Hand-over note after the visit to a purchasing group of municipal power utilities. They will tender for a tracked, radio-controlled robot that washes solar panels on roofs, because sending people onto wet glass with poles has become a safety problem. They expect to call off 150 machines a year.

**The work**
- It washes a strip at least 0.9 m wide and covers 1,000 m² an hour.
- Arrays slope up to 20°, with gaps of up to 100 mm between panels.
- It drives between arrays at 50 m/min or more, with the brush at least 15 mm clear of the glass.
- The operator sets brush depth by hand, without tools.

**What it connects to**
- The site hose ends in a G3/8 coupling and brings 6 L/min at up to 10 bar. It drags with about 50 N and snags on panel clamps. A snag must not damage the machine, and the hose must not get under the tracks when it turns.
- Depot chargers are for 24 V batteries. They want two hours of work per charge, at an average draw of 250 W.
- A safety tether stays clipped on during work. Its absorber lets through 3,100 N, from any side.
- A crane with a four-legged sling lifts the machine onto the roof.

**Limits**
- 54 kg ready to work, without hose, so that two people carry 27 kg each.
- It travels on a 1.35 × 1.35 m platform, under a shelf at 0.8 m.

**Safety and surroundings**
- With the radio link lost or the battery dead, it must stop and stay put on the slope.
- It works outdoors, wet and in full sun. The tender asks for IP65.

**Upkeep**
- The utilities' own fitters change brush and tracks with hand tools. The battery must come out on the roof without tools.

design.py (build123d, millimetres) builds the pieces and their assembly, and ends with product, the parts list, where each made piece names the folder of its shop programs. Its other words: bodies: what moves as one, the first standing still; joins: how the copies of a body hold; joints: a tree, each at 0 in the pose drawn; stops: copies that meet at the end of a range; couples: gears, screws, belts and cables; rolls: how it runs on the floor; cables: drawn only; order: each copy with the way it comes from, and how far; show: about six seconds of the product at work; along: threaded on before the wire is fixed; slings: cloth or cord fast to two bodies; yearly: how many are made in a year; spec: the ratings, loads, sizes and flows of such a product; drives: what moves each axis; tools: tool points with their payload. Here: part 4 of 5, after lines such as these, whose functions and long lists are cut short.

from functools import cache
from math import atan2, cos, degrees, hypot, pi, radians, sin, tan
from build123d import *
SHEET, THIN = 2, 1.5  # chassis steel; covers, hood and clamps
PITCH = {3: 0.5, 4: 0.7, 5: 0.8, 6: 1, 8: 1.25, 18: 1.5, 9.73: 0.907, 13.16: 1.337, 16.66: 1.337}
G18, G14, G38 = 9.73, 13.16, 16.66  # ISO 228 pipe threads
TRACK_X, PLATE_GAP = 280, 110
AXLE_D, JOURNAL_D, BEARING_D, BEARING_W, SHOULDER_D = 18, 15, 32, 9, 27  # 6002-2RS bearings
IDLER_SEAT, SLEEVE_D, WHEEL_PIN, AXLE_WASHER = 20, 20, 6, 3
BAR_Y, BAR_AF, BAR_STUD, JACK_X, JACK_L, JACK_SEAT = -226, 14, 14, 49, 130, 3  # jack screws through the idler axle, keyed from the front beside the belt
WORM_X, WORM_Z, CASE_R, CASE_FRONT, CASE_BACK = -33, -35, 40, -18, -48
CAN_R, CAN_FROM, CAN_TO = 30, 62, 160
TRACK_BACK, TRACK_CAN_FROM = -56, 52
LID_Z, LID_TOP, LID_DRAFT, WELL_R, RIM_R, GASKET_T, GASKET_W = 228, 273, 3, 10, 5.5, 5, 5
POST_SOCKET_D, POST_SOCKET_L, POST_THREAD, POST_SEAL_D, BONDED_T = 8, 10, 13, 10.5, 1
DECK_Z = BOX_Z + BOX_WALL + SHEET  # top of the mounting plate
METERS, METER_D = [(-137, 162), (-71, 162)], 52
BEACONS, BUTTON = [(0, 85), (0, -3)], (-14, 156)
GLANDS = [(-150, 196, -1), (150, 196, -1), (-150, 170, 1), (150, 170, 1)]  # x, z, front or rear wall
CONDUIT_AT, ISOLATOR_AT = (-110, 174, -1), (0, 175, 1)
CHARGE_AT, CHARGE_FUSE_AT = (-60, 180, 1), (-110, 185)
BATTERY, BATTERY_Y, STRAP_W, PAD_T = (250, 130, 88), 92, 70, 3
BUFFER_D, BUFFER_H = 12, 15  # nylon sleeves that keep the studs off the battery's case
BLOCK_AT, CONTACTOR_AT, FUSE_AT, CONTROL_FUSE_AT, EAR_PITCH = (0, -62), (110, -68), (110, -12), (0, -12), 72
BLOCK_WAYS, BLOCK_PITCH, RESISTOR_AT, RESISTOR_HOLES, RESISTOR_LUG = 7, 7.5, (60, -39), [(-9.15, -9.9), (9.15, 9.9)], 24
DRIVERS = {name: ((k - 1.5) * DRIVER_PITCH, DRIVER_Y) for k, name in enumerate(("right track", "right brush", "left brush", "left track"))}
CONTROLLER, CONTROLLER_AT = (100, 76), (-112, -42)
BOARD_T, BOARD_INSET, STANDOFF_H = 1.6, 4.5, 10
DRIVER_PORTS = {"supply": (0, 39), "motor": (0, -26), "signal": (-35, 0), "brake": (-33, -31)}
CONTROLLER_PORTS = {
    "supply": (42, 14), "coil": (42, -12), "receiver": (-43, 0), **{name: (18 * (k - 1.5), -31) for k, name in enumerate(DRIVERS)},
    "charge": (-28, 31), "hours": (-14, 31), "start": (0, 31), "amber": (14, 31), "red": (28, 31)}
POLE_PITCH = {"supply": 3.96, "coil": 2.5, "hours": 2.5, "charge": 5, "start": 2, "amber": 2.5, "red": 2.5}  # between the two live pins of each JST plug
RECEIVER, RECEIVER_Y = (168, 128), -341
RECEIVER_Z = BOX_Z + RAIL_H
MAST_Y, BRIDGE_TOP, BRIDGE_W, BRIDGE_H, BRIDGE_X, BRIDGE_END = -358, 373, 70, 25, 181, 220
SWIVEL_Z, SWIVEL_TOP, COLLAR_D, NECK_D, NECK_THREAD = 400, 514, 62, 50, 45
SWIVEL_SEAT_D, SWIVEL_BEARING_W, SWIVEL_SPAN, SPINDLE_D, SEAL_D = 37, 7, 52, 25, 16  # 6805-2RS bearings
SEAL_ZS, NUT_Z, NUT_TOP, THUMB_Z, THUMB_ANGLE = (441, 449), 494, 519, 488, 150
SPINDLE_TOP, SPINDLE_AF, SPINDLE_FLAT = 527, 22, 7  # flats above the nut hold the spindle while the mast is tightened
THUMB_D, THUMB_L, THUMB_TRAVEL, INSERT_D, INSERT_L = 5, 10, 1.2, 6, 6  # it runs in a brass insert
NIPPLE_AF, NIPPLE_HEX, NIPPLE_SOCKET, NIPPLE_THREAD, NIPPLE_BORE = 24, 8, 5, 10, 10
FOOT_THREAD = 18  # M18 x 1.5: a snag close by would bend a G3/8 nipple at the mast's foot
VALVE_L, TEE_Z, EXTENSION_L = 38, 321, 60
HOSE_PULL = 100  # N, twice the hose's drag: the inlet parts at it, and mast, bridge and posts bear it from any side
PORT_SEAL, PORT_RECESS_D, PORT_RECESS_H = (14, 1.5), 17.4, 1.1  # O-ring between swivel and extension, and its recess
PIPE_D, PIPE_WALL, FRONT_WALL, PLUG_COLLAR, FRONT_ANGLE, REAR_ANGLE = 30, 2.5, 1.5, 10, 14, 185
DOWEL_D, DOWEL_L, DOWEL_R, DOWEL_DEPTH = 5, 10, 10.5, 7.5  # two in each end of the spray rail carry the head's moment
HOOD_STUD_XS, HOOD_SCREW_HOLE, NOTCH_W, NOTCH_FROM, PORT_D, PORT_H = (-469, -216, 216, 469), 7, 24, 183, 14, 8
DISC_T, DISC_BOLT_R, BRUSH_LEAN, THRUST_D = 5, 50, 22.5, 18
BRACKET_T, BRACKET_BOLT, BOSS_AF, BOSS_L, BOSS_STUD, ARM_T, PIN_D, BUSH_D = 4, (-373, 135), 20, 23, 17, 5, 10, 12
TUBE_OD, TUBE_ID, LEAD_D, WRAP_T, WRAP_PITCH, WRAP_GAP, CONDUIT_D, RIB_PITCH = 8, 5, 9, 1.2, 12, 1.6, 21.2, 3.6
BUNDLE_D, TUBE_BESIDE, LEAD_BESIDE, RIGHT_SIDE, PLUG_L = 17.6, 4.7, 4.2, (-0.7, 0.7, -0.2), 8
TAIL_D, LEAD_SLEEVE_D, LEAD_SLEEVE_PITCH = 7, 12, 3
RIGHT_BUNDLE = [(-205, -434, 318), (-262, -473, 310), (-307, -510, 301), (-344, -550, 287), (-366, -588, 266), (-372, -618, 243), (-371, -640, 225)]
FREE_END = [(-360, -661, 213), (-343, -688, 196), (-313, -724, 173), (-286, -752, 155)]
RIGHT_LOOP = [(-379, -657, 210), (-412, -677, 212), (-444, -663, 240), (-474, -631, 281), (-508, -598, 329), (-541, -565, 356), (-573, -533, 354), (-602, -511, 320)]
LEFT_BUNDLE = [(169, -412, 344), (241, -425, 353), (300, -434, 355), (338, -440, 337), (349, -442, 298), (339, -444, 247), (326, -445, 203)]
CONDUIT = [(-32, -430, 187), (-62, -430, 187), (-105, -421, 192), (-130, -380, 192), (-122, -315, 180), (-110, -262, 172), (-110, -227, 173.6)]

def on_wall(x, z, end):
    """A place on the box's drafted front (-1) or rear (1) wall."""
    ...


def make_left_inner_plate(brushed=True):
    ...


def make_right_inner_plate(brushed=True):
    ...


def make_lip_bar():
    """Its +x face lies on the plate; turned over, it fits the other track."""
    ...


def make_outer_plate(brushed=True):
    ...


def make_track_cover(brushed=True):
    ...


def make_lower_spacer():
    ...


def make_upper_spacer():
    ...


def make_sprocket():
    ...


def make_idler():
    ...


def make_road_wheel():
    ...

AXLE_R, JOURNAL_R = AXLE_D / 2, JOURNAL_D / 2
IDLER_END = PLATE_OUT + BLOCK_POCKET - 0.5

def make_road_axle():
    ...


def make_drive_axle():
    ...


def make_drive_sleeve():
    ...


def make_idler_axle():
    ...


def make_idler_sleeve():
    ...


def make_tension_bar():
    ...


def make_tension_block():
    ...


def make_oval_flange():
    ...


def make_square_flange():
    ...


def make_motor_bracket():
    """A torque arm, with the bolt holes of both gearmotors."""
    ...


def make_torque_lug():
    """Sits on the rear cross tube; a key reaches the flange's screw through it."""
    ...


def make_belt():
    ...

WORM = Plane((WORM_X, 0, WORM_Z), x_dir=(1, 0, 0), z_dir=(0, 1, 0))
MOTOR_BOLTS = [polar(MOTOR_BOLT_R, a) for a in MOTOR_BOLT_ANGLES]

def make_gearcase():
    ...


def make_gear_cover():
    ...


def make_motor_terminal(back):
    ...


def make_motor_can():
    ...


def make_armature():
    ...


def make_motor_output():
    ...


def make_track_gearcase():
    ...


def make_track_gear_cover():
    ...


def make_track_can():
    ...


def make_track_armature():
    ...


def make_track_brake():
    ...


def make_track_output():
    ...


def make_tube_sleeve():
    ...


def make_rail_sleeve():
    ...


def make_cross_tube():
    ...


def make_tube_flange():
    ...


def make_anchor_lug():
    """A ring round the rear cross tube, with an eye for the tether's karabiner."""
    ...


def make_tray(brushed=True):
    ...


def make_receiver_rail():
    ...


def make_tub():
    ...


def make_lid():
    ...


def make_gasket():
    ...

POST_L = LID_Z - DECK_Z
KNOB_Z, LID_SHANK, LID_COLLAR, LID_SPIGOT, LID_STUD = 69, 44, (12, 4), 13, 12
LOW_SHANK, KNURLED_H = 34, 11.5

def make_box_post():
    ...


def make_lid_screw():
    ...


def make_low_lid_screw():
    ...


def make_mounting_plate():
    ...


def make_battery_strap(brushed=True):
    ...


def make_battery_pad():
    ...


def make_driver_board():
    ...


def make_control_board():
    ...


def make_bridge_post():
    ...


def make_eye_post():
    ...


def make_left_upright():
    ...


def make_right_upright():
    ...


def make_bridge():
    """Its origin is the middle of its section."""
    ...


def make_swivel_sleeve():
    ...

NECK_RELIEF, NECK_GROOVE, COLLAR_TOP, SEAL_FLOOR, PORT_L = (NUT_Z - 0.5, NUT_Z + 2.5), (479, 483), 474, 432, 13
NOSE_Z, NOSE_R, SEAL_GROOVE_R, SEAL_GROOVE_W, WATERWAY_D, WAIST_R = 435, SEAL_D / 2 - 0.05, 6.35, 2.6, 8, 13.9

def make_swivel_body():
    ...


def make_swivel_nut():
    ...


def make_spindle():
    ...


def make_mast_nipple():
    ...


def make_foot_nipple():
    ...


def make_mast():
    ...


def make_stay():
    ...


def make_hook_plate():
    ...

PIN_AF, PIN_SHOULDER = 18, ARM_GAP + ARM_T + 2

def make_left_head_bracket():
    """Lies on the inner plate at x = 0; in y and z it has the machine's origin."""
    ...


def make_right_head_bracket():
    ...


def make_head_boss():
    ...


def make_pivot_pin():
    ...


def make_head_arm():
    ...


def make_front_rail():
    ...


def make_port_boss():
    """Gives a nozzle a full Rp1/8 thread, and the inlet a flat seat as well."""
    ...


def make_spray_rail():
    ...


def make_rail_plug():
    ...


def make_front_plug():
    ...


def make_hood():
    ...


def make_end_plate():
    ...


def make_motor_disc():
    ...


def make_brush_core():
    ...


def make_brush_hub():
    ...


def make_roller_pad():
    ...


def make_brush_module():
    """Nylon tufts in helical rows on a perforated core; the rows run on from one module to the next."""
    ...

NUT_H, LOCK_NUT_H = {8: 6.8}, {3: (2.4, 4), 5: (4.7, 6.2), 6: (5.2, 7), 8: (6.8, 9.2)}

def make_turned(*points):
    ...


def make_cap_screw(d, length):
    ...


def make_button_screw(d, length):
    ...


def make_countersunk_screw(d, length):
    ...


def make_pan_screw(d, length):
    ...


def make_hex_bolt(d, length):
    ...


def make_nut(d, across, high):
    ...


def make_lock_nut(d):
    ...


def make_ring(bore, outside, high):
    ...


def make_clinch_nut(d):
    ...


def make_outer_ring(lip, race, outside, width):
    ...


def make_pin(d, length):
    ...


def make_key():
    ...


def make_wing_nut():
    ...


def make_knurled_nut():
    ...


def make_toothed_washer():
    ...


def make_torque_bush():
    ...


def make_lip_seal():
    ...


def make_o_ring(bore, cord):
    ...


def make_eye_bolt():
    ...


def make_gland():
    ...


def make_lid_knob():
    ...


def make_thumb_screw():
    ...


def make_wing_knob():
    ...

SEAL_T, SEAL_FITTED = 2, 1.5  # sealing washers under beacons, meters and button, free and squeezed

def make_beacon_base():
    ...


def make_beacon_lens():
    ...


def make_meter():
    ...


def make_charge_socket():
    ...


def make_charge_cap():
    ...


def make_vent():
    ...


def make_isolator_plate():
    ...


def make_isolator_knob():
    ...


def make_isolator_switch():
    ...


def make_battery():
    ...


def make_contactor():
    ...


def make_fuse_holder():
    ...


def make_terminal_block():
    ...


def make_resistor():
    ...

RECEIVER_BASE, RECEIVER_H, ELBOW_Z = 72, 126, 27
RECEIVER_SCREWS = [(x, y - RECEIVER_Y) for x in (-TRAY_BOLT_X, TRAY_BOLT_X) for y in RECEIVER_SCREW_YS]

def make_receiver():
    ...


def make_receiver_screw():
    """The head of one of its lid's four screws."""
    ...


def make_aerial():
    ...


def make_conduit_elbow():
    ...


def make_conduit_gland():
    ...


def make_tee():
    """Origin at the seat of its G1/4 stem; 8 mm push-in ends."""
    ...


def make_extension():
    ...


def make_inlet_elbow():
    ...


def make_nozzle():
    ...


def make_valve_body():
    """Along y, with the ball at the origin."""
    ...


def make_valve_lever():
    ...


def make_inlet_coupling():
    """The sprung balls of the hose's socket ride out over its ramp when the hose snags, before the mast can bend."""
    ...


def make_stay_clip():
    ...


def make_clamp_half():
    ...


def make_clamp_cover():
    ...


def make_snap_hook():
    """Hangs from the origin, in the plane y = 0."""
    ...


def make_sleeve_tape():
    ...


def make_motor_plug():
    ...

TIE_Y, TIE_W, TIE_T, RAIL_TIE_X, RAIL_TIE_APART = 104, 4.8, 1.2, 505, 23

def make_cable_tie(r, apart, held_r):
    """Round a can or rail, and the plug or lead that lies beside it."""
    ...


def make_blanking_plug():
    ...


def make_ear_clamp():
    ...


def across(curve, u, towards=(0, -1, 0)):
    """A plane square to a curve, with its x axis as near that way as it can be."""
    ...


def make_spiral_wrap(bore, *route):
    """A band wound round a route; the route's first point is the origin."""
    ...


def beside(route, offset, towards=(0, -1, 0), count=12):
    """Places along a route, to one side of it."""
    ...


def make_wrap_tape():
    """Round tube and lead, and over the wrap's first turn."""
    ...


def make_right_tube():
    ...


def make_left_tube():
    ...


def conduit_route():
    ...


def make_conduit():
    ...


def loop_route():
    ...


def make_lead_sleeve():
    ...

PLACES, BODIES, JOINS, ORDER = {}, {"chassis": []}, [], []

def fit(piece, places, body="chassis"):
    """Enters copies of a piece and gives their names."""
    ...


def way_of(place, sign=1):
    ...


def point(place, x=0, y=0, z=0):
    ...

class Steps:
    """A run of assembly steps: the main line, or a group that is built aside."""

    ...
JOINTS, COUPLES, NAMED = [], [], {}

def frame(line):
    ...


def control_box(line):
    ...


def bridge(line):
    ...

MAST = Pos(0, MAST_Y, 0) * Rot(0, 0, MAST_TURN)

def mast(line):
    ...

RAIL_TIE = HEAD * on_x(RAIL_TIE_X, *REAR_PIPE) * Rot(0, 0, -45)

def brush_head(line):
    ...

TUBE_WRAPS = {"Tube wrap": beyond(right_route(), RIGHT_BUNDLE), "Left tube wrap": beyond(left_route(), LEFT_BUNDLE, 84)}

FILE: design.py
def dressing(line):
    """What guards and holds the leads outside."""
    motor = NAMED["right brush motor"]
    band = motor["place"] * WORM.location * Pos(0, 0, TIE_Y) * Rot(0, 0, -20)
    motor["plug"] = band * Pos(0, CAN_R + 7, 0) * Rot(-14, 0, 0) * Pos(0, 0, 30)
    plug, tie = line.put("Motor plug", motor["plug"], 20, way_of(band * Rot(-90, 0, 0)), "head"), fit("Cable tie", [band], "head")
    JOINS.extend([[tie[0], motor["can"], "tie"], [tie[0], plug[0], "tie"]])
    line.steps.append({"put": tie, "in_place": "tied"})
    tie = fit("Rail tie", [RAIL_TIE], "head")
    JOINS.append([tie[0], "Rail plug-2", "tie"])
    line.steps.append({"put": tie, "in_place": "tied"})
    conduit = fit("Conduit", [Pos(*CONDUIT[0])])
    JOINS.append([conduit[0], "Conduit elbow-1", "snap"])
    line.steps.append({"put": conduit, "in_place": "threaded"})
    right, left = (fit(f"{hand} tube", [Pos(0, MAST_Y, TEE_Z)]) for hand in ("Right", "Left"))
    JOINS.extend([[right[0], "Tee-1", "press"], [left[0], "Tee-1", "press"]])  # the toothed collets of push-in ends hold them, as in the inlet elbow
    line.steps += [{"put": right, "in_place": "threaded"}, {"put": left, "in_place": "threaded"}]
    for piece, route in TUBE_WRAPS.items():
        line.steps.append({"put": fit(piece, [Pos(*route[0])]), "in_place": "wound"})
    sleeve, tape = fit("Lead sleeve", [Pos(*RIGHT_LOOP[0])], "head"), fit("Sleeve tape", [across(loop_route(), 0, (0, 1, 0)).location])
    line.steps += [{"put": sleeve, "in_place": "threaded"}, {"put": tape, "in_place": "wound"}]
    JOINS.append([sleeve[0], plug[0], "glue"])  # in the plug's adhesive-lined boot; the other end is taped to its lead
    for piece, route, tube, towards in (("Right wrap", RIGHT_BUNDLE, right, RIGHT_SIDE), ("Left wrap", LEFT_BUNDLE, left, (0, -1, 0))):
        wrap, tape = fit(piece, [Pos(*route[0])]), fit("Wrap tape", [across(Spline(*route), 0, towards).location])
        line.steps += [{"put": wrap, "in_place": "wound"}, {"put": tape, "in_place": "wound"}]
        JOINS.extend([[tape[0], wrap[0], "glue"], [tape[0], tube[0], "glue"]])
    end = across(Spline(*FREE_END), 1, (0, 0, 1)).location
    line.put("Ear clamp", end * Pos(0, 0, 1.5), 12, join=(right, "crimp"))
    line.put("Blanking plug", end * Pos(0, 0, PLUG_L), 20, join=(right, "press"))  # shuts the spare outlet against 10 bar


for stage in (frame, control_box, bridge, brush_head, mast, dressing):
    stage(Steps())

# ---------------------------------------------------------------- cables
# 24 V (29.4 when charged), 40 A: battery, fuse, isolator, contactor, terminal block, on 6 mm2; the return goes straight to the block.
#   Each of the four motors has its own driver, which hangs on the block by a 4 mm2 pair, has a 15 A fuse, a surge clamp and a current
#   signal, and gives 25 A for a start. A track motor's lead passes a rear gland: 2 x 2.5 mm2 for the winding, and 2 x 0.5 mm2 for the
#   brake, 0.3 A, which plug into the driver's brake socket. A brush motor's lead, 2 x 1.5 mm2, passes a front gland; the far one has
#   its poles crossed, so that both turn the roller the same way. The controller stops the roller if either draws over 4.5 A for 5 s,
#   or one draws nothing, and each has a thermal cut-out. No motor has an encoder.
# Precharge: 220 ohm from the 3 A fuse to the block fill the drivers' 4 x 1000 uF in 5 s once the isolator is on, and keep them full after
#   a stop; the controller closes the contactor no sooner. Their 0.13 A can neither turn a motor nor lift a brake.
# 24 V, 2 A: from the contactor's live stud on 6 mm2 to a 3 A fuse, then through the control board to receiver, contactor coil, beacons and meters.
#   No lead fits a socket where it could do harm: the board's supply has a JST VH plug and the start button a PH; in XH the beacons
#   have two ways, the charge meter three, coil and hour meter four. A driver takes its supply on XT60 pins and its motor on XT60 sockets.
# 5 V, 0.2 A: the control board's converter, for its controller and the drivers' inputs; a five-core lead runs to each driver.
# Charging, 29.4 V, 10 A: from the capped socket in the rear wall through a 15 A fuse to the isolator's battery side, on 2.5 mm2.
# Stop: the receiver's stop relay, which the transmitter's stop button or a lost link opens, feeds the contactor's coil and gates the
#   drivers' enable lines. Without its enable line a driver shuts its bridge and lets its brake close, whatever its own rail does.
#   The brakes also close with the stick at rest, and with the battery flat or over 30 V. The button on the lid starts the machine
#   after the isolator is turned on; after a stop, the transmitter's start button arms it again, with the stick at rest.
BLACK_LEAD, RED_LEAD, GREY_LEAD, BRAID = "black rubber", "#b3201c plastic", "grey plastic", "#d6cbc4 plastic"
POLES = [(-1, RED_LEAD), (1, BLACK_LEAD)]
SIDE_X = 161  # leads pass the battery here, so that it and its strap lift straight out


def dressed(d, *corners, body="chassis"):
    """Straight runs from corner to corner, with bends of a little over three diameters."""
    spots = [Vector(*p) for p in corners]
    ways = [(b - a).normalized() for a, b in zip(spots, spots[1:])]
    stops = [(body, spots[0], ways[0])]
    for spot, a, b in zip(spots[1:], ways, ways[1:]):
        reach = 3.3 * d * tan(radians(a.get_angle(b)) / 2)
        stops += [(body, spot - a * reach, a), (body, spot + b * reach, b)]
    return stops + [(body, spots[-1], ways[-1])]


def hung(*spots, body="chassis"):
    return [(body, Vector(*p), None) for p in spots]


def along(planes):
    return [("chassis", plane.origin, plane.z_dir) for plane in planes]


def cable(d, finish, stops):
    """Where a stop has no direction, the cable runs smoothly between its neighbours."""
    through = []
    for k, (body, spot, way) in enumerate(stops):
        before, after = spot - stops[max(k - 1, 0)][1], stops[min(k + 1, len(stops) - 1)][1] - spot
        way = way or before * (after.length ** 2 or 1) + after * (before.length ** 2 or 1)
        through.append([body, [round(v, 1) for v in spot], [round(v, 3) for v in way.normalized()]])
    return {"d": d, "finish": finish, "through": through}


def lead(d, finish, *corners):
    return cable(d, finish, dressed(d, *corners))


def port(at, xy, beside=0):
    return at[0] + xy[0] + beside, at[1] + xy[1], DECK_Z + STANDOFF_H - SHEET + BOARD_T


def above(spot, z):
    return spot[0], spot[1], z


def arch(d, finish, start, end, z, *between):
    """From one upright terminal to another, across at height z."""
    return lead(d, finish, start, above(start, z), *[(x, y, z) for x, y in between], above(end, z), end)


def inside_cables():
    block = lambda k, pole: (BLOCK_AT[0] + BLOCK_PITCH * k, BLOCK_AT[1] - 12 * pole, DECK_Z + 26)
    battery = lambda pole: (80 + 8 * pole, BATTERY_Y - BATTERY[1] / 2 - 10, DECK_Z + 62)
    fuse = lambda way, at=FUSE_AT: (at[0] + 18 * way, at[1], DECK_Z + 26)
    stud = lambda way, beside=0: (CONTACTOR_AT[0] + 11 * way, CONTACTOR_AT[1] + beside, DECK_Z + 62)
    lug = lambda way: (RESISTOR_AT[0] + RESISTOR_LUG * way, RESISTOR_AT[1], DECK_Z + 8.5)
    charging = lambda pole, inward=0: point(on_wall(*CHARGE_AT), 4 * pole, 0, -24 - inward)
    switch = lambda x, y: point(on_wall(*ISOLATOR_AT), x, -23, -y)
    control = lambda name, beside=0: port(CONTROLLER_AT, CONTROLLER_PORTS[name], beside)
    side_pin = lambda name, pole: tuple(Vector(control(name)) + (0, POLE_PITCH[name] / 2 * pole, 0))
    cables = [
        lead(4.5, RED_LEAD, battery(1), (88, fuse(-1)[1], DECK_Z + 62), fuse(-1)),
        lead(4.5, BLACK_LEAD, battery(-1), (72, -20, DECK_Z + 62), above(block(3, -1), DECK_Z + 62), block(3, -1)),
        arch(4.5, RED_LEAD, fuse(1), switch(12, 34), 221, (SIDE_X, 25), (SIDE_X, 183)),
        arch(4.5, RED_LEAD, switch(12, 18), stud(1, -2.3), 214, (SIDE_X, 199), (SIDE_X, -40)),
        arch(4.5, RED_LEAD, stud(-1), block(0, 1), 202),
        arch(4.5, RED_LEAD, stud(1, 2.3), fuse(1, CONTROL_FUSE_AT), 200),
        lead(3, RED_LEAD, charging(-1), charging(-1, 11), above(fuse(1, CHARGE_FUSE_AT), CHARGE_AT[1] + 1), fuse(1, CHARGE_FUSE_AT)),
        arch(3, RED_LEAD, fuse(-1, CHARGE_FUSE_AT), switch(-12, 34), 214),
        lead(3, BLACK_LEAD, charging(1), charging(1, 26), (-100, 168, 160), (-SIDE_X, 160, 160), (-SIDE_X, 12, 160), (-50, 12, 160), above(block(-2, -1), 186), block(-2, -1)),
        arch(2, RED_LEAD, fuse(-1, CONTROL_FUSE_AT), side_pin("supply", -1), 168),
        arch(2, BLACK_LEAD, block(-3, -1), side_pin("supply", 1), 160),
        arch(2, RED_LEAD, fuse(-0.85, CONTROL_FUSE_AT), lug(-1), 154),
        arch(3.8, RED_LEAD, lug(1), block(1, 1), 168),
    ]
    for pole, finish in POLES:
        x, y, z = side_pin("coil", pole)
        cables.append(lead(1.8, finish, (x, y, z), (x, y, 186), (45, y - 8, 186), (60, y - 14, 140), (CONTACTOR_AT[0] - 22, y - 14, 140)))
    for k, ((name, at), way, black_z, signal_z) in enumerate(zip(DRIVERS.items(), (-3, -2, 2, 3), (166, 175, 175, 194), (150, 175, 183, 194))):
        supply = lambda pole: port(at, DRIVER_PORTS["supply"], 3.6 * pole)
        cables.append(arch(3.8, RED_LEAD, block(way, 1), supply(1), 160))
        cables.append(arch(3.8, BLACK_LEAD, block(k - 1, -1), supply(-1), black_z))
        cables.append(arch(4, GREY_LEAD, control(name), port(at, DRIVER_PORTS["signal"]), signal_z))
    lid = [(xy, LID_TOP + SEAL_FITTED - 38) for xy in METERS] + [(BUTTON, LID_TOP + SEAL_FITTED - 20)] + [(xy, LID_TOP + SEAL_FITTED + 4) for xy in BEACONS]
    for k, (name, (xy, z)) in enumerate(zip(("hours", "charge", "start", "amber", "red"), lid)):
        for pole, finish in POLES:  # each with a loop, so that the lid can be laid aside
            start = control(name, POLE_PITCH[name] / 2 * pole)
            cables.append(arch(1.4 if name == "start" else 1.8, finish, start, (xy[0] + 1.25 * pole, xy[1], z), 219 + 4.5 * k + 1.1 * pole, (start[0], -170), (40, -170), (40, xy[1])))
    gland = lambda z: point(on_wall(*CONDUIT_AT), 0, 0, z)
    elbow = lambda y: (0, RECEIVER_Y - RECEIVER[1] / 2 + y, RECEIVER_Z + ELBOW_Z)
    conduit = along([across(conduit_route(), 1 - k / 10, (0, 0, 1)).reverse() for k in range(11)])
    start = control("receiver")
    cables.append(cable(6, GREY_LEAD, dressed(6, start, above(start, 154), (-128, -90, 176), gland(-75), gland(0)) + conduit + dressed(6, (-26, *CONDUIT[0][1:]), elbow(-25), elbow(18))))
    return cables


def motor_leads():
    gland = lambda k, z: point(on_wall(*GLANDS[k]), 0, 0, z)
    driver = lambda name, socket="motor": port(DRIVERS[name], DRIVER_PORTS[socket])
    on_motor = lambda name, *spots: [point(NAMED[name]["place"], *spot) for spot in spots]
    socket = lambda name, way, body, back=CASE_BACK: dressed(LEAD_D, *on_motor(name, (18 * way - 24, -19, back - 14), (9 * way - 24, -19, back - 14)), body=body)
    leads = []
    for side, hand, out in ((-1, "right", 2), (1, "left", 3)):
        start = driver(f"{hand} track")
        inside = dressed(LEAD_D, start, above(start, 170), (side * SIDE_X, -120, 172), (side * SIDE_X, 135, 172), gland(out, -40), gland(out, 27))
        loop = {-1: [(-141, 266, 164), (-118, 278, 153), (-95, 284, 126), (-86, 297, 92), (-86, 322, 73)], 1: [(135, 270, 166), (104, 276, 150)]}[side]
        stops = inside + hung(*loop) + socket(f"{hand} motor", -side, "chassis", TRACK_BACK)
        brake = driver(f"{hand} track", "brake")  # the brake's pair runs in the motor lead's jacket, and leaves it over the driver
        leads += [cable(LEAD_D, BLACK_LEAD, stops), cable(3, GREY_LEAD, dressed(3, brake, above(brake, 172), (side * 148, -140, 172), (side * SIDE_X, -120, 172), (side * SIDE_X, 0, 172)) + stops[5:])]
    front = lambda k, name: dressed(LEAD_D, driver(name), above(driver(name), 198), gland(k, -62), gland(k, 27))
    plug = lambda z: point(NAMED["right brush motor"]["plug"], 0, 0, z)
    leads.append(cable(LEAD_D, BLACK_LEAD, front(0, "right brush") + hung((-147, -290, 208), (-158, -345, 250), (-174, -404, 302)) + along(beside(RIGHT_BUNDLE, LEAD_BESIDE, RIGHT_SIDE))
                       + along([across(loop_route(), k / 16, (0, 1, 0)) for k in range(15)]) + [("head", Vector(plug(40)), Vector(plug(0)) - Vector(plug(40)))]))
    tail = hung(*on_motor("right brush motor", (-16, 66, -71), (4, 32, -67), (14, 3, -63)), body="head")
    leads.append(cable(TAIL_D, BLACK_LEAD, dressed(TAIL_D, plug(-34), plug(-40), body="head") + tail + socket("right brush motor", 1, "head")))
    leads.append(cable(LEAD_D, BLACK_LEAD, front(1, "left brush") + hung((147, -295, 208), (132, -356, 262), (130, -401, 326)) + along(beside(LEFT_BUNDLE, LEAD_BESIDE))
                       + hung((324, -450, 172), (335, -445, 141)) + hung((368, -437, 112), (440, -437, 102), body="head") + [("head", Vector(point(RAIL_TIE, 0, RAIL_TIE_APART)), Vector(1, 0, 0))] + hung((565, -468, 110), body="head")
                       + socket("left brush motor", -1, "head")))
    return leads


def safety_cord():
    on_arm = lambda spots: hung(*[point(MAST, *spot) for spot in spots], body="mast")
    loop = [(-8, 234, 704), (-5, 265, 715), (-7, 291, 718), (-11, 314, 708), (-15, 333, 686), (-18, 336, 659), (-16, 317, 602), (-14, 305, 540), (-14, 314, 510), (-12, 346, 490),
            (-10, 394, 494), (-8, 417, 529), (-7, 399, 574), (-9, 363, 619), (-12, 315, 677), (-13, 286, 702), (-13, 260, 709), (-13, 234, 701)]
    tail = [(-22, 181, 680), (-27, 170, 660), (-27, 165, 642), (-24, 167, 626)]
    return [cable(4, BRAID, on_arm(loop)), cable(4, BRAID, on_arm(tail))]


CABLES = inside_cables() + motor_leads() + safety_cord()

if __name__ == "__main__":
    copies = lambda name, piece: [place * piece for place in PLACES[name]]
    assembly = Compound(children=[
        *copies("Right inner plate", make_right_inner_plate()),  # Right inner plate
        *copies("Left inner plate", make_left_inner_plate()),  # Left inner plate
        *copies("Outer plate", make_outer_plate()),  # Outer plate
        *copies("Lip bar", make_lip_bar()),  # Lip bar
        *copies("Track cover", make_track_cover()),  # Track cover
        *copies("Lower spacer", make_lower_spacer()),  # Lower spacer
        *copies("Upper spacer", make_upper_spacer()),  # Upper spacer
        *copies("Sprocket", make_sprocket()),  # Sprocket
        *copies("Idler", make_idler()),  # Idler
        *copies("Road wheel", make_road_wheel()),  # Road wheel
        *copies("Drive axle", make_drive_axle()),  # Drive axle
        *copies("Road axle", make_road_axle()),  # Road axle
        *copies("Idler axle", make_idler_axle()),  # Idler axle
        *copies("Idler sleeve", make_idler_sleeve()),  # Idler sleeve
        *copies("Tension bar", make_tension_bar()),  # Tension bar
        *copies("Tension block", make_tension_block()),  # Tension block
        *copies("Oval flange", make_oval_flange()),  # Oval flange
        *copies("Square flange", make_square_flange()),  # Square flange
        *copies("Drive sleeve", make_drive_sleeve()),  # Drive sleeve
        *copies("Motor bracket", make_motor_bracket()),  # Motor bracket
        *copies("Torque lug", make_torque_lug()),  # Torque lug
        *copies("Cross tube", make_cross_tube()),  # Cross tube
        *copies("Tube sleeve", make_tube_sleeve()),  # Tube sleeve
        *copies("Tube flange", make_tube_flange()),  # Tube flange
        *copies("Anchor lug", make_anchor_lug()),  # Anchor lug
        *copies("Tray", make_tray()),  # Tray
        *copies("Receiver rail", make_receiver_rail()),  # Receiver rail
        *copies("Tub", make_tub()),  # Tub
        *copies("Lid", make_lid()),  # Lid
        *copies("Gasket", make_gasket()),  # Gasket
        *copies("Box post", make_box_post()),  # Box post
        *copies("Lid screw", make_lid_screw()),  # Lid screw
        *copies("Low lid screw", make_low_lid_screw()),  # Low lid screw
        *copies("Mounting plate", make_mounting_plate()),  # Mounting plate
        *copies("Battery strap", make_battery_strap()),  # Battery strap
        *copies("Battery pad", make_battery_pad()),  # Battery pad
        *copies("Driver board", make_driver_board()),  # Driver board
        *copies("Control board", make_control_board()),  # Control board
        *copies("Bridge post", make_bridge_post()),  # Bridge post
        *copies("Eye post", make_eye_post()),  # Eye post
        *copies("Right upright", make_right_upright()),  # Right upright
        *copies("Left upright", make_left_upright()),  # Left upright
        *copies("Bridge", make_bridge()),  # Bridge
        *copies("Swivel sleeve", make_swivel_sleeve()),  # Swivel sleeve
        *copies("Swivel body", make_swivel_body()),  # Swivel body
        *copies("Swivel nut", make_swivel_nut()),  # Swivel nut
        *copies("Spindle", make_spindle()),  # Spindle
        *copies("Mast", make_mast()),  # Mast
        *copies("Mast nipple", make_mast_nipple()),  # Mast nipple
        *copies("Foot nipple", make_foot_nipple()),  # Foot nipple
        *copies("Stay", make_stay()),  # Stay
        *copies("Hook plate", make_hook_plate()),  # Hook plate
        *copies("Right head bracket", make_right_head_bracket()),  # Right head bracket
        *copies("Left head bracket", make_left_head_bracket()),  # Left head bracket
        *copies("Head boss", make_head_boss()),  # Head boss
        *copies("Pivot pin", make_pivot_pin()),  # Pivot pin
        *copies("Head arm", make_head_arm()),  # Head arm
        *copies("Spray rail", make_spray_rail()),  # Spray rail
        *copies("Front rail", make_front_rail()),  # Front rail
        *copies("Rail plug", make_rail_plug()),  # Rail plug
        *copies("Front plug", make_front_plug()),  # Front plug
        *copies("Port boss", make_port_boss()),  # Port boss
        *copies("Rail sleeve", make_rail_sleeve()),  # Rail sleeve
        *copies("Hood", make_hood()),  # Hood
        *copies("End plate", make_end_plate()),  # End plate
        *copies("Motor disc", make_motor_disc()),  # Motor disc
        *copies("Brush core", make_brush_core()),  # Brush core
        *copies("Brush hub", make_brush_hub()),  # Brush hub
        *copies("Roller pad", make_roller_pad()),  # Roller pad
        *copies("O-ring", make_o_ring(12, 2)),  # O-ring
        *copies("Port seal", make_o_ring(*PORT_SEAL)),  # Port seal
        *copies("Lip seal", make_lip_seal()),  # Lip seal
        *copies("Post seal", make_o_ring(5, 2.4)),  # Post seal
        *copies("Jack screw", make_cap_screw(6, JACK_L)),  # Jack screw
        *copies("Wheel pin 6x40", make_pin(WHEEL_PIN, 40)),  # Wheel pin 6x40
        *copies("Wheel pin 6x60", make_pin(WHEEL_PIN, 60)),  # Wheel pin 6x60
        *copies("Bonded seal M8", make_ring(8.7, 13, BONDED_T)),  # Bonded seal M8
        *copies("Thrust bush", make_turned((8, -4), (THRUST_D / 2, -4, 0.3), (THRUST_D / 2, 0), (12, 0), (12, 1), (8, 1))),  # Thrust bush
        *copies("Belt", make_belt()),  # Belt
        *copies("Track motor gearcase", make_track_gearcase()),  # Track motor gearcase
        *copies("Track motor can", make_track_can()),  # Track motor can
        *copies("Track motor gear cover", make_track_gear_cover()),  # Track motor gear cover
        *copies("Track motor terminal", make_motor_terminal(TRACK_BACK)),  # Track motor terminal
        *copies("Track motor armature", make_track_armature()),  # Track motor armature
        *copies("Track motor output", make_track_output()),  # Track motor output
        *copies("Track motor brake", make_track_brake()),  # Track motor brake
        *copies("Brush motor gearcase", make_gearcase()),  # Brush motor gearcase
        *copies("Brush motor can", make_motor_can()),  # Brush motor can
        *copies("Brush motor gear cover", make_gear_cover()),  # Brush motor gear cover
        *copies("Brush motor terminal", make_motor_terminal(CASE_BACK)),  # Brush motor terminal
        *copies("Brush motor armature", make_armature()),  # Brush motor armature
        *copies("Brush motor output", make_motor_output()),  # Brush motor output
        *copies("Key", make_key()),  # Key
        *copies("Torque bush", make_torque_bush()),  # Torque bush
        *copies("Axle washer", make_ring(6.4, 17, AXLE_WASHER)),  # Axle washer
        *copies("Large washer M8", make_ring(8.4, 24, 2)),  # Large washer M8
        *copies("Toothed washer", make_toothed_washer()),  # Toothed washer
        *copies("Weld stud", make_turned((0, 0), (3, 0), (3, 12, 0.6), (0, 12))),  # Weld stud
        *copies("Eye bolt", make_eye_bolt()),  # Eye bolt
        *copies("Lock nut M12", make_nut(12, 15, 3)),  # Lock nut M12
        *copies("Lock nut M16", make_nut(16, 22, 4)),  # Lock nut M16
        *copies("Lock nut M20", make_nut(20, 26, 5)),  # Lock nut M20
        *copies("Conduit gland", make_conduit_gland()),  # Conduit gland
        *copies("Conduit elbow", make_conduit_elbow()),  # Conduit elbow
        *copies("Receiver", make_receiver()),  # Receiver
        *copies("Receiver aerial", make_aerial()),  # Receiver aerial
        *copies("Receiver screw", make_receiver_screw()),  # Receiver screw
        *copies("Battery", make_battery()),  # Battery
        *copies("Battery stop", make_ring(5, BUFFER_D, BUFFER_H)),  # Battery stop
        *copies("Contactor", make_contactor()),  # Contactor
        *copies("Fuse holder", make_fuse_holder()),  # Fuse holder
        *copies("Control fuse holder", make_fuse_holder()),  # Control fuse holder
        *copies("Charge fuse holder", make_fuse_holder()),  # Charge fuse holder
        *copies("Charge socket", make_charge_socket()),  # Charge socket
        *copies("Charge socket cap", make_charge_cap()),  # Charge socket cap
        *copies("Vent", make_vent()),  # Vent
        *copies("Precharge resistor", make_resistor()),  # Precharge resistor
        *copies("Terminal block", make_terminal_block()),  # Terminal block
        *copies("Isolator plate", make_isolator_plate()),  # Isolator plate
        *copies("Isolator knob", make_isolator_knob()),  # Isolator knob
        *copies("Isolator switch", make_isolator_switch()),  # Isolator switch
        *copies("Amber beacon", make_beacon_base()),  # Amber beacon
        *copies("Amber lens", make_beacon_lens()),  # Amber lens
        *copies("Red beacon", make_beacon_base()),  # Red beacon
        *copies("Red lens", make_beacon_lens()),  # Red lens
        *copies("Hour meter", make_meter()),  # Hour meter
        *copies("Hour meter glass", make_turned((0, 0), (23, 0), (23, 2), (0, 2))),  # Hour meter glass
        *copies("Charge meter", make_meter()),  # Charge meter
        *copies("Charge meter glass", make_turned((0, 0), (23, 0), (23, 2), (0, 2))),  # Charge meter glass
        *copies("Beacon seal", make_ring(17, 68, SEAL_T)),  # Beacon seal
        *copies("Button seal", make_ring(12, 18, SEAL_T)),  # Button seal
        *copies("Meter seal", make_ring(METER_D, 59, SEAL_T)),  # Meter seal
        *copies("Meter ring", make_ring(METER_D, 60, 8)),  # Meter ring
        *copies("Start button", make_turned((0, -20), (6, -20), (6, 0), (9, 0), (9, 4), (6.5, 5), (6.5, 11, 2), (0, 11))),  # Start button
        *copies("Lid knob", make_lid_knob()),  # Lid knob
        *copies("Insert", make_turned((THUMB_D / 2, -INSERT_L), (INSERT_D / 2, -INSERT_L), (INSERT_D / 2, 0), (THUMB_D / 2, 0))),  # Insert
        *copies("Thumb screw", make_thumb_screw()),  # Thumb screw
        *copies("Wing knob", make_wing_knob()),  # Wing knob
        *copies("Pivot bush", make_turned((PIN_D / 2, -ARM_T), (BUSH_D / 2, -ARM_T, 0.3), (BUSH_D / 2, 0), (9, 0), (9, 1), (PIN_D / 2, 1))),  # Pivot bush
        *copies("Extension", make_extension()),  # Extension
        *copies("Tee", make_tee()),  # Tee
        *copies("Inlet elbow", make_inlet_elbow()),  # Inlet elbow
        *copies("Nozzle", make_nozzle()),  # Nozzle
        *copies("Valve body", make_valve_body()),  # Valve body
        *copies("Valve lever", make_valve_lever()),  # Valve lever
        *copies("Inlet coupling", make_inlet_coupling()),  # Inlet coupling
        *copies("Stay clip", make_stay_clip()),  # Stay clip
        *copies("Clamp half", make_clamp_half()),  # Clamp half
        *copies("Clamp cover", make_clamp_cover()),  # Clamp cover
        *copies("Snap hook", make_snap_hook()),  # Snap hook
        *copies("Brush module", make_brush_module()),  # Brush module
        *copies("Motor plug", make_motor_plug()),  # Motor plug
        *copies("Cable tie", make_cable_tie(CAN_R, CAN_R + 7, 7)),  # Cable tie
        *copies("Rail tie", make_cable_tie(PIPE_D / 2, RAIL_TIE_APART, LEAD_D / 2)),  # Rail tie
        *copies("Conduit", make_conduit()),  # Conduit
        *copies("Right wrap", make_spiral_wrap(BUNDLE_D, *RIGHT_BUNDLE)),  # Right wrap
        *copies("Left wrap", make_spiral_wrap(BUNDLE_D, *LEFT_BUNDLE)),  # Left wrap
        *copies("Tube wrap", make_spiral_wrap(TUBE_OD + 0.4, *TUBE_WRAPS["Tube wrap"])),  # Tube wrap
        *copies("Left tube wrap", make_spiral_wrap(TUBE_OD + 0.4, *TUBE_WRAPS["Left tube wrap"])),  # Left tube wrap
        *copies("Lead sleeve", make_lead_sleeve()),  # Lead sleeve
        *copies("Sleeve tape", make_sleeve_tape()),  # Sleeve tape
        *copies("Blanking plug", make_blanking_plug()),  # Blanking plug
        *copies("Ear clamp", make_ear_clamp()),  # Ear clamp
        *copies("Right tube", make_right_tube()),  # Right tube

        *copies("Left tube", make_left_tube()),  # Left tube
        *copies("Wrap tape", make_wrap_tape()),  # Wrap tape
        *copies("Cap screw M5x16", make_cap_screw(5, 16)),  # Cap screw M5x16
        *copies("Cap screw M5x12", make_cap_screw(5, 12)),  # Cap screw M5x12
        *copies("Cap screw M6x12", make_cap_screw(6, 12)),  # Cap screw M6x12
        *copies("Cap screw M6x16", make_cap_screw(6, 16)),  # Cap screw M6x16
        *copies("Cap screw M6x20", make_cap_screw(6, 20)),  # Cap screw M6x20
        *copies("Cap screw M6x30", make_cap_screw(6, 30)),  # Cap screw M6x30
        *copies("Button screw M5x10", make_button_screw(5, 10)),  # Button screw M5x10
        *copies("Button screw M5x20", make_button_screw(5, 20)),  # Button screw M5x20
        *copies("Button screw M6x12", make_button_screw(6, 12)),  # Button screw M6x12
        *copies("Button screw M6x16", make_button_screw(6, 16)),  # Button screw M6x16
        *copies("Hex bolt M4x10", make_hex_bolt(4, 10)),  # Hex bolt M4x10
        *copies("Hex bolt M6x16", make_hex_bolt(6, 16)),  # Hex bolt M6x16
        *copies("Hex bolt M6x45", make_hex_bolt(6, 45)),  # Hex bolt M6x45
        *copies("Hex bolt M6x55", make_hex_bolt(6, 55)),  # Hex bolt M6x55
        *copies("Hex bolt M8x12", make_hex_bolt(8, 12)),  # Hex bolt M8x12
        *copies("Hex bolt M8x16", make_hex_bolt(8, 16)),  # Hex bolt M8x16
        *copies("Hex bolt M8x30", make_hex_bolt(8, 30)),  # Hex bolt M8x30
        *copies("Hex bolt M8x40", make_hex_bolt(8, 40)),  # Hex bolt M8x40
        *copies("Lock nut M3", make_lock_nut(3)),  # Lock nut M3
        *copies("Lock nut M5", make_lock_nut(5)),  # Lock nut M5
        *copies("Lock nut M6", make_lock_nut(6)),  # Lock nut M6
        *copies("Lock nut M8", make_lock_nut(8)),  # Lock nut M8
        *copies("Clinch nut M5", make_clinch_nut(5)),  # Clinch nut M5
        *copies("Clinch nut M6", make_clinch_nut(6)),  # Clinch nut M6
        *copies("Countersunk screw", make_countersunk_screw(6, 16)),  # Countersunk screw
        *copies("Board screw", make_pan_screw(3, 6)),  # Board screw
        *copies("Nut M8", make_nut(8, 13, NUT_H[8])),  # Nut M8
        *copies("Wing nut M5", make_wing_nut()),  # Wing nut M5
        *copies("Knurled nut M5", make_knurled_nut()),  # Knurled nut M5
        *copies("Dowel", make_pin(DOWEL_D, DOWEL_L)),  # Dowel
        *copies("Washer M6", make_ring(6.4, 12, 1.6)),  # Washer M6
        *copies("Stud", make_turned((0, 0), (2.5, 0), (2.5, 15, 0.6), (0, 15))),  # Stud
        *copies("Stud M3", make_turned((0, 0), (1.5, 0), (1.5, 10, 0.36), (0, 10))),  # Stud M3
        *copies("Standoff", make_ring(3, 4.2, STANDOFF_H)),  # Standoff
        *copies("Bearing 6002 inner ring", make_ring(JOURNAL_D, 20.4, BEARING_W)),  # Bearing 6002 inner ring
        *copies("Bearing 6002 outer ring", make_outer_ring(20.5, 28, BEARING_D, BEARING_W)),  # Bearing 6002 outer ring
        *copies("Bearing 6805 inner ring", make_ring(SPINDLE_D, 28.8, SWIVEL_BEARING_W)),  # Bearing 6805 inner ring
        *copies("Bearing 6805 outer ring", make_outer_ring(28.9, 34, SWIVEL_SEAT_D, SWIVEL_BEARING_W)),  # Bearing 6805 outer ring
        *copies("Cable gland", make_gland()),  # Cable gland
    ])

STEEL, STRONG_STEEL, FREE_STEEL, STAINLESS, TURNING = "mild steel S235", "structural steel S355", "free-cutting steel 11SMnPb30", "stainless steel 304", "stainless steel 303"
ALU, HARD_ALU, ALU_SHEET, ACETAL = "aluminium 6061-T6", "aluminium 7075-T6", "aluminium 5052-H32", "acetal (POM)"
ZINC, INOX, BRIGHT, BLUE, BLACK = "zinc steel", "stainless steel", "aluminium", "#27448c paint", "black plastic"
TRACK_MOTOR = "hollow-shaft worm gearbox motor 24 V 13 A, rare-earth magnets, 30:1, 15 Nm, 125 rpm, spring-applied brake 0.8 Nm on the armature, IP65"
BRUSH_MOTOR = "worm gearbox motor 24 V 4.5 A, 12:1, 2.5 Nm, 250 rpm, thermal cut-out in the winding, IP65"
RADIO, HANDLE, VALVE = "radio receiver 433 MHz 24 V 3 W IP65 with stop relay", "lockable isolator handle IP65", "mini ball valve G3/8, 16 bar"
CHARGING = "keyed two-pole charging socket M20, 20 A IP67, with screw cap"
TRACK_BEARING, MAST_BEARING = (f"stainless ball bearing {size}, contact seals on both sides, water-resistant grease" for size in ("6002-2RS 15 x 32 x 9", "6805-2RS 25 x 37 x 7"))
HARDENED = {"material": "stainless steel 420", "grade": "precipitation-hardened A286, for sheet to HB 192"}  # plain stainless clinch nuts are too soft for S355


def made(folder, material, finish, **more):
    return {"folder": folder, "material": material, "finish": finish, **more}


def bought(name, material, finish, grams, **more):
    return {"bought": name, "material": material, "finish": finish, "grams": grams, **more}


def thread(male, d, start, end, pitch=None, xy=(0, 0)):
    return {"male": male, "d": d, "pitch": pitch or PITCH[d], "from": [*xy, start], "to": [*xy, end]}


def both_taps(d, depth, length):
    return [thread(False, d, s * length / 2, s * (length / 2 - depth)) for s in (-1, 1)]


MOTOR_THREADS = [thread(False, 6, 0, -16, xy=xy) for xy in MOTOR_BOLTS]
RECEIVER_THREADS = [thread(False, 6, 0, 12, xy=xy) for xy in RECEIVER_SCREWS] + [{"male": False, "d": 20, "pitch": 1.5, "from": [0, 2 - RECEIVER[1] / 2, ELBOW_Z], "to": [0, 18 - RECEIVER[1] / 2, ELBOW_Z]}]
JACK_THREADS = [{"male": False, "d": 6, "pitch": 1, "from": [-JOURNAL_R, 0, z], "to": [JOURNAL_R, 0, z]} for z in (-JACK_X, JACK_X)]
VALVE_THREADS = [{"male": False, "d": G38, "pitch": PITCH[G38], "from": [0, s * VALVE_L / 2, 0], "to": [0, s * (VALVE_L / 2 - 10.5), 0]} for s in (-1, 1)]

product = {
    "name": "Tracked solar panel cleaning robot",
    "yearly": 150,
    "pieces": {
        "Right inner plate": made("right_inner_plate", STRONG_STEEL, ZINC),
        "Left inner plate": made("left_inner_plate", STRONG_STEEL, ZINC),
        "Outer plate": made("outer_plate", STEEL, ZINC),
        "Lip bar": made("lip_bar", ALU, BRIGHT),
        "Track cover": made("track_cover", ALU_SHEET, BLUE),
        "Lower spacer": made("lower_spacer", ALU, BRIGHT),
        "Upper spacer": made("upper_spacer", ALU, BRIGHT),
        "Sprocket": made("sprocket", ACETAL, BLACK),
        "Idler": made("idler", ALU, BRIGHT),
        "Road wheel": made("road_wheel", ACETAL, BLACK),
        "Drive axle": made("drive_axle", TURNING, INOX),
        "Road axle": made("road_axle", HARD_ALU, BRIGHT),
        "Idler axle": made("idler_axle", TURNING, INOX, threads=both_taps(8, 11, 2 * IDLER_END) + JACK_THREADS),
        "Idler sleeve": made("idler_sleeve", TURNING, INOX),
        "Tension bar": made("tension_bar", TURNING, INOX, threads=[thread(True, 8, s * (PLATE_GAP / 2 + 2), s * (PLATE_GAP / 2 + BAR_STUD)) for s in (-1, 1)]),
        "Tension block": made("tension_block", ALU, BRIGHT),
        "Oval flange": made("oval_flange", ALU, BRIGHT),
        "Square flange": made("square_flange", ALU, BRIGHT),
        "Drive sleeve": made("drive_sleeve", TURNING, INOX),
        "Motor bracket": made("motor_bracket", STEEL, ZINC),
        "Torque lug": made("torque_lug", STEEL, ZINC),
        "Cross tube": made("cross_tube", STRONG_STEEL, ZINC),
        "Tube sleeve": made("tube_sleeve", STAINLESS, INOX),
        "Tube flange": made("tube_flange", STEEL, ZINC),
        "Anchor lug": made("anchor_lug", STRONG_STEEL, ZINC),
        "Tray": made("tray", ALU_SHEET, BRIGHT),
        "Receiver rail": made("receiver_rail", STEEL, "#3c3f3e paint"),
        "Tub": made("tub", "PC V0", "#cfcdcc plastic"),
        "Lid": made("lid", "PC V0", "#eeedee plastic"),
        "Gasket": made("gasket", "foam", "grey rubber"),
        "Box post": made("box_post", ALU, BRIGHT, threads=[thread(False, 5, 0, 15), thread(False, 5, POST_L - POST_SOCKET_L, POST_L - POST_SOCKET_L - POST_THREAD)]),
        "Lid screw": made("lid_screw", TURNING, INOX, threads=[thread(True, 5, -LID_SPIGOT - 2, -LID_SPIGOT - LID_STUD), thread(True, 6, KNOB_Z - 1, KNOB_Z + 8)]),
        "Low lid screw": made("low_lid_screw", TURNING, INOX, threads=[thread(True, 5, -LID_SPIGOT - 2, -LID_SPIGOT - LID_STUD), thread(True, 5, LOW_SHANK + 2, LOW_SHANK + KNURLED_H)]),
        "Mounting plate": made("mounting_plate", ALU_SHEET, BRIGHT),
        "Battery strap": made("battery_strap", ALU_SHEET, BRIGHT),
        "Battery pad": made("battery_pad", "foam", "dark grey rubber"),
        "Driver board": made("driver_board", "FR4", "green plastic"),
        "Control board": made("control_board", "FR4", "green plastic"),
        "Bridge post": made("bridge_post", FREE_STEEL, ZINC),
        "Eye post": made("eye_post", FREE_STEEL, ZINC),
        "Right upright": made("right_upright", STRONG_STEEL, ZINC),
        "Left upright": made("left_upright", STRONG_STEEL, ZINC),
        "Bridge": made("bridge", STRONG_STEEL, ZINC),
        "Swivel sleeve": made("swivel_sleeve", STEEL, ZINC),
        "Swivel body": made("swivel_body", ACETAL, BLACK, threads=[thread(True, NECK_THREAD, NECK_RELIEF[1] - SWIVEL_Z, SWIVEL_TOP - SWIVEL_Z, 1.5), thread(False, G14, PORT_RECESS_H, PORT_L)]),
        "Swivel nut": made("swivel_nut", ACETAL, BLACK, threads=[thread(False, NECK_THREAD, 0, SWIVEL_TOP - 3 - NUT_Z, 1.5)]),
        "Spindle": made("spindle", STAINLESS, INOX, threads=[thread(False, FOOT_THREAD, SPINDLE_TOP - NOSE_Z, SPINDLE_TOP - NOSE_Z - PORT_L)]),
        "Mast": made("mast", STAINLESS, INOX),
        "Mast nipple": made("mast_nipple", STAINLESS, INOX, threads=[thread(True, G38, 2, NIPPLE_THREAD)]),
        "Foot nipple": made("foot_nipple", STAINLESS, INOX, threads=[thread(True, FOOT_THREAD, 2, NIPPLE_THREAD)]),
        "Stay": made("stay", STAINLESS, INOX),
        "Hook plate": made("hook_plate", STAINLESS, INOX),
        "Right head bracket": made("right_head_bracket", STEEL, ZINC),
        "Left head bracket": made("left_head_bracket", STEEL, ZINC),
        "Head boss": made("head_boss", TURNING, INOX, threads=[thread(False, 8, -BOSS_L, 14 - BOSS_L), thread(True, 8, 2, BOSS_STUD)]),
        "Pivot pin": made("pivot_pin", TURNING, INOX, threads=[thread(True, 8, PIN_SHOULDER + 2, PIN_SHOULDER + 12)]),
        "Head arm": made("head_arm", STAINLESS, INOX),
        "Spray rail": made("spray_rail", STAINLESS, INOX),
        "Front rail": made("front_rail", STAINLESS, INOX),
        "Rail plug": made("rail_plug", STAINLESS, INOX),
        "Front plug": made("front_plug", STAINLESS, INOX),
        "Port boss": made("port_boss", STAINLESS, INOX, threads=[thread(False, G18, 0, -PORT_H)]),
        "Rail sleeve": made("rail_sleeve", STAINLESS, INOX),
        "Hood": made("hood", ALU_SHEET, BLUE),
        "End plate": made("end_plate", STAINLESS, INOX),
        "Motor disc": made("motor_disc", ALU, BRIGHT),
        "Brush core": made("brush_core", "aluminium 6063-T6", BRIGHT),
        "Brush hub": made("brush_hub", ALU, BRIGHT),
        "Roller pad": made("roller_pad", "foam", "dark grey rubber"),
        "O-ring": bought("ORING 12x2", "rubber EPDM", "black rubber", 0.2),
        "Port seal": bought("ORING 14x1.5", "rubber EPDM", "black rubber", 0.1),
        "Lip seal": bought("metal-cased shaft seal 25 x 33 x 4", "rubber NBR", INOX, 5),
        "Post seal": bought("ORING 5x2.4", "rubber EPDM", "black rubber", 0.1),
        "Jack screw": bought("fully threaded socket cap screw DIN 912 M6 x 130", "stainless steel 304", INOX, 25, threads=[thread(True, 6, 0, -JACK_L)]),
        "Wheel pin 6x40": bought("centre-grooved pin ISO 8742 6 x 40", "stainless steel 304", INOX, 9),
        "Wheel pin 6x60": bought("centre-grooved pin ISO 8742 6 x 60", "stainless steel 304", INOX, 13),
        "Bonded seal M8": bought("self-centring bonded seal 8.7 x 13 x 1, EPDM lip", "stainless steel 316", INOX, 0.5),
        "Thrust bush": bought("flanged plain bush 16 x 18 x 5", "acetal (POM)", "grey plastic", 1),
        "Belt": bought("endless corded T20 timing belt 1820 x 90 with centre guide and bonded grip pads", "rubber", "black rubber", 2400),
        "Track motor gearcase": bought(TRACK_MOTOR, "aluminium A380", "#9a948e paint", 620, threads=MOTOR_THREADS),
        "Track motor can": bought(TRACK_MOTOR, "steel DC01", "#77787a paint", 680),
        "Track motor gear cover": bought(TRACK_MOTOR, "steel DC01", ZINC, 60),
        "Track motor terminal": bought(TRACK_MOTOR, "PA6", "#c9bd8f plastic", 15),
        "Track motor armature": bought(TRACK_MOTOR, "steel C45", "copper", 1050),
        "Track motor output": bought(TRACK_MOTOR, "steel C45", "steel", 320),
        "Track motor brake": bought(TRACK_MOTOR, "steel C45", "steel", 240),
        "Brush motor gearcase": bought(BRUSH_MOTOR, "aluminium A380", "#9a948e paint", 330, threads=MOTOR_THREADS),
        "Brush motor can": bought(BRUSH_MOTOR, "steel DC01", "#77787a paint", 420),
        "Brush motor gear cover": bought(BRUSH_MOTOR, "steel DC01", ZINC, 60),
        "Brush motor terminal": bought(BRUSH_MOTOR, "PA6", "#c9bd8f plastic", 15),
        "Brush motor armature": bought(BRUSH_MOTOR, "steel C45", "copper", 380),
        "Brush motor output": bought(BRUSH_MOTOR, "steel C45", "steel", 110),
        "Key": bought("parallel key DIN 6885 A 5 x 5 x 40", "stainless steel 304", INOX, 8),
        "Torque bush": bought("bonded rubber and steel bush 8 x 20 x 12", "mild steel S235", "black rubber", 12),
        "Axle washer": bought("heavy washer DIN 7349 M6", "stainless steel 304", INOX, 5),
        "Large washer M8": bought("washer ISO 7093 M8", "stainless steel 304", INOX, 6),
        "Toothed washer": bought("hardened washer 8.4 x 22 x 3, toothed on both faces", "stainless steel 420", INOX, 7),
        "Weld stud": bought("weld stud ISO 13918 M6 x 12", "stainless steel 304", INOX, 3, threads=[thread(True, 6, 1, 12)]),
        "Eye bolt": bought("eye bolt DIN 580 M8", "mild steel S235", ZINC, 55, threads=[thread(True, 8, 0, -13)]),
        "Lock nut M12": bought("panel nut M12 x 1", "brass C360", "chrome", 2, threads=[thread(False, 12, 0, 3, 1)]),
        "Lock nut M16": bought("gland lock nut M16 x 1.5", "PA6", BLACK, 2, threads=[thread(False, 16, 0, 4, 1.5)]),
        "Lock nut M20": bought("gland lock nut M20 x 1.5", "PA6", BLACK, 3, threads=[thread(False, 20, 0, 5, 1.5)]),
        "Conduit gland": bought("straight conduit gland M20 IP66", "PA6", BLACK, 12, threads=[thread(True, 20, 0, -10, 1.5)]),
        "Conduit elbow": bought("90 degree conduit gland M20 IP66", "PA6", BLACK, 22, threads=[thread(True, 20, 0, -10, 1.5)]),
        "Receiver": bought(RADIO, "PA6-GF30", "#b9b3b2 plastic", 900, threads=RECEIVER_THREADS),
        "Receiver aerial": bought(RADIO, "PA6", BLACK, 20),
        "Receiver screw": bought(RADIO, "stainless steel 304", "blackened steel", 1),
        "Battery": bought("lithium-ion battery 24 V 22 Ah 40 A, 80 A peak, with protection board, thermistor and keyed socket", "ABS V0", BLACK, 3800),
        "Battery stop": bought("round threaded nylon spacer M5, 12 x 15", "PA6", "white plastic", 2, threads=[thread(False, 5, 0, BUFFER_H)]),
        "Contactor": bought("DC contactor 80 A, coil 24 V 4 W", "PBT-GF30 V0", BLACK, 220),
        "Fuse holder": bought("MIDI fuse holder with fuse 40 A 58 V", "PA6 V0", BLACK, 40),
        "Control fuse holder": bought("bolt-down fuse holder with blade fuse 3 A 58 V", "PA6 V0", BLACK, 35),
        "Charge fuse holder": bought("bolt-down fuse holder with blade fuse 15 A 58 V", "PA6 V0", BLACK, 35),
        "Charge socket": bought(CHARGING, "PA6 V0", BLACK, 18, threads=[thread(True, 20, 0, -11, 1.5), thread(True, 21, 4, 14, 1)]),
        "Charge socket cap": bought(CHARGING, "PA6 V0", BLACK, 4, threads=[thread(False, 21, 4, 14, 1)]),
        "Vent": bought("membrane breather M20, IP67, 4 L/min at 70 mbar, with pressure relief at 100 mbar", "PA6 V0", "grey plastic", 8, threads=[thread(True, 20, 0, -10, 1.5)]),
        "Precharge resistor": bought("aluminium-clad wirewound resistor 220 ohm 25 W", "aluminium 6063-T6", "brass", 14),
        "Terminal block": bought("two-pole distribution block 100 A, seven ways", "PA6 V0", "grey plastic", 110),
        "Isolator plate": bought(HANDLE, "PC", "yellow plastic", 30, threads=[thread(True, 22, 0, -14, 1)]),
        "Isolator knob": bought(HANDLE, "PC", "red plastic", 25),
        "Isolator switch": bought("rotary isolator switch 63 A for a 22 mm hole", "PA6 V0", BLACK, 130, threads=[thread(False, 22, 0, 13, 1)]),
        "Amber beacon": bought("amber LED beacon 24 V 2 W IP65", "ABS", BLACK, 55, threads=[thread(True, 16, 0, -12, 1.5)]),
        "Amber lens": bought("amber LED beacon 24 V 2 W IP65", "PC", "#ff5a10 plastic", 25),
        "Red beacon": bought("red LED beacon 24 V 2 W IP65", "ABS", BLACK, 55, threads=[thread(True, 16, 0, -12, 1.5)]),
        "Red lens": bought("red LED beacon 24 V 2 W IP65", "PC", "#d8142c plastic", 25),
        "Hour meter": bought("hour meter 24 V 0.2 W, 52 mm, IP65", "ABS", BLACK, 60, threads=[thread(True, METER_D, 0, -20, 1.5)]),
        "Hour meter glass": bought("hour meter 24 V 0.2 W, 52 mm, IP65", "PC", "#3a3c3e plastic", 4),
        "Charge meter": bought("battery charge meter 24 V 0.5 W, 52 mm, IP65", "ABS", BLACK, 60, threads=[thread(True, METER_D, 0, -20, 1.5)]),
        "Charge meter glass": bought("battery charge meter 24 V 0.5 W, 52 mm, IP65", "PC", "#a9b8b6 plastic", 4),
        "Beacon seal": bought("sealing washer 17 x 68 x 2", "rubber EPDM", "black rubber", 6),
        "Button seal": bought("sealing washer 12 x 18 x 2", "rubber EPDM", "black rubber", 0.3),
        "Meter seal": bought("sealing washer 52 x 59 x 2", "rubber EPDM", "black rubber", 1.5),
        "Meter ring": bought("retaining ring M52 x 1.5 for a panel meter", "PA6", BLACK, 7, threads=[thread(False, METER_D, 0, 8, 1.5)]),
        "Start button": bought("push button 24 V 2 A IP67, 12 mm", "PA6", BLACK, 8, threads=[thread(True, 12, 0, -12, 1)]),
        "Lid knob": bought("fluted knob 22 mm with brass insert M6", "PA6", BLACK, 6, threads=[thread(False, 6, 0, 9)]),
        "Thumb screw": bought("thumb screw M5 x 10 with stainless stud", "PA6", BLACK, 3, threads=[thread(True, THUMB_D, 0, -THUMB_L)]),
        "Wing knob": bought("wing screw M8 x 20 with stainless stud, 58 mm grip", "PA6-GF30", BLACK, 30, threads=[thread(True, 8, 0, -20)]),
        "Pivot bush": bought("flanged plain bush 10 x 12 x 6", "acetal (POM)", "grey plastic", 1),
        "Extension": bought("G1/4 extension 60 mm, 19 across flats, with sealing shoulder, 16 bar", "brass CW617N", "chrome", 130, threads=[thread(True, G14, 0, 10), thread(False, G14, -EXTENSION_L, 11 - EXTENSION_L)]),
        "Tee": bought("branch tee G1/4 with 8 mm push-in ends, 16 bar", "brass CW617N", "chrome", 110, threads=[thread(True, G14, 0, 9)]),
        "Inlet elbow": bought("long push-in elbow G1/8 for 8 mm tube, 16 bar", "PA6-GF30", BLACK, 12, threads=[thread(True, G18, 0, -6)]),
        "Nozzle": bought("flat fan nozzle R1/8, 110 degrees, 0.8 L/min at 3 bar", "stainless steel 316", INOX, 7, threads=[thread(True, G18, 0, -8)]),
        "Valve body": bought(VALVE, "brass CW617N", "chrome", 65, threads=VALVE_THREADS),
        "Valve lever": bought(VALVE, "PA6-GF30", BLACK, 12),
        "Inlet coupling": bought(f"plug G3/8 of a pressure-balanced breakaway hose coupling, 16 bar, parts at {HOSE_PULL} N", "brass CW617N", "brass", 35, threads=[thread(True, G38, 0, -9)]),
        "Stay clip": bought("two-bolt pipe clip half, 18 mm", "stainless steel 304", INOX, 10),
        "Clamp half": bought("pipe clamp half DIN 3015, 18 mm", "PP", "#1f4a4a plastic", 10),
        "Clamp cover": bought("cover plate DIN 3015 group 2", "stainless steel 304", INOX, 30),
        "Snap hook": bought("snap hook with sprung, screw-locked gate, 5 x 75", "stainless steel 316", INOX, 28),
        "Brush module": bought("roller brush module 170 x 100, soft nylon tufts 0.2 mm in a polypropylene core, for a 40 mm square shaft", "PP", "#cfcdc6 plastic", 210),
        "Motor plug": bought("two-pole keyed inline plug and socket, 20 A IP67", "PA6", BLACK, 18),
        "Cable tie": bought("cable tie 4.8 x 300", "PA6", BLACK, 2, flexible=True),
        "Rail tie": bought("cable tie 4.8 x 200", "PA6", BLACK, 1, flexible=True),
        "Conduit": bought("corrugated conduit 21 mm", "PA6", BLACK, 20, flexible=True),
        "Right wrap": bought("nylon spiral wrap 8 to 20 mm", "PA6", BLACK, 18, flexible=True),
        "Left wrap": bought("nylon spiral wrap 8 to 20 mm", "PA6", BLACK, 18, flexible=True),
        "Tube wrap": bought("nylon spiral wrap 8 to 20 mm", "PA6", BLACK, 4, flexible=True),
        "Left tube wrap": bought("nylon spiral wrap 8 to 20 mm", "PA6", BLACK, 2, flexible=True),
        "Lead sleeve": bought("corrugated sleeve 12 mm", "PA6", BLACK, 8, flexible=True),
        "Sleeve tape": bought("adhesive tape, wound", "PVC", BLACK, 0.5, flexible=True),
        "Blanking plug": bought("barbed blanking plug for 8 mm tube, 16 bar", "acetal (POM)", "white plastic", 1),
        "Ear clamp": bought("one-ear clamp 7.8 to 9.5 mm", "stainless steel 304", INOX, 1),
        "Right tube": bought("polyurethane tube 8 x 5, 13 bar", "TPU", "#e6e6e2 plastic", 18, flexible=True),
        "Left tube": bought("polyurethane tube 8 x 5, 13 bar", "TPU", "#e6e6e2 plastic", 18, flexible=True),
        "Wrap tape": bought("adhesive tape, wound", "PVC", BLACK, 1, flexible=True),
        "Cap screw M5x16": {"bought": "ISO4762 M5x16", "finish": INOX},
        "Cap screw M5x12": {"bought": "ISO4762 M5x12", "finish": INOX},
        "Cap screw M6x12": {"bought": "ISO4762 M6x12", "finish": INOX},
        "Cap screw M6x16": {"bought": "ISO4762 M6x16", "finish": INOX},
        "Cap screw M6x20": {"bought": "ISO4762 M6x20", "finish": INOX},
        "Cap screw M6x30": {"bought": "ISO4762 M6x30", "finish": INOX},
        "Button screw M5x10": {"bought": "ISO7380 M5x10", "finish": INOX},
        "Button screw M5x20": {"bought": "ISO7380 M5x20", "finish": INOX, "grade": "A2-70, with a polyamide locking patch to DIN 267-28"},
        "Button screw M6x12": {"bought": "ISO7380 M6x12", "finish": INOX},
        "Button screw M6x16": {"bought": "ISO7380 M6x16", "finish": INOX},
        "Hex bolt M4x10": {"bought": "ISO4017 M4x10", "finish": INOX},
        "Hex bolt M6x16": {"bought": "ISO4017 M6x16", "finish": INOX},
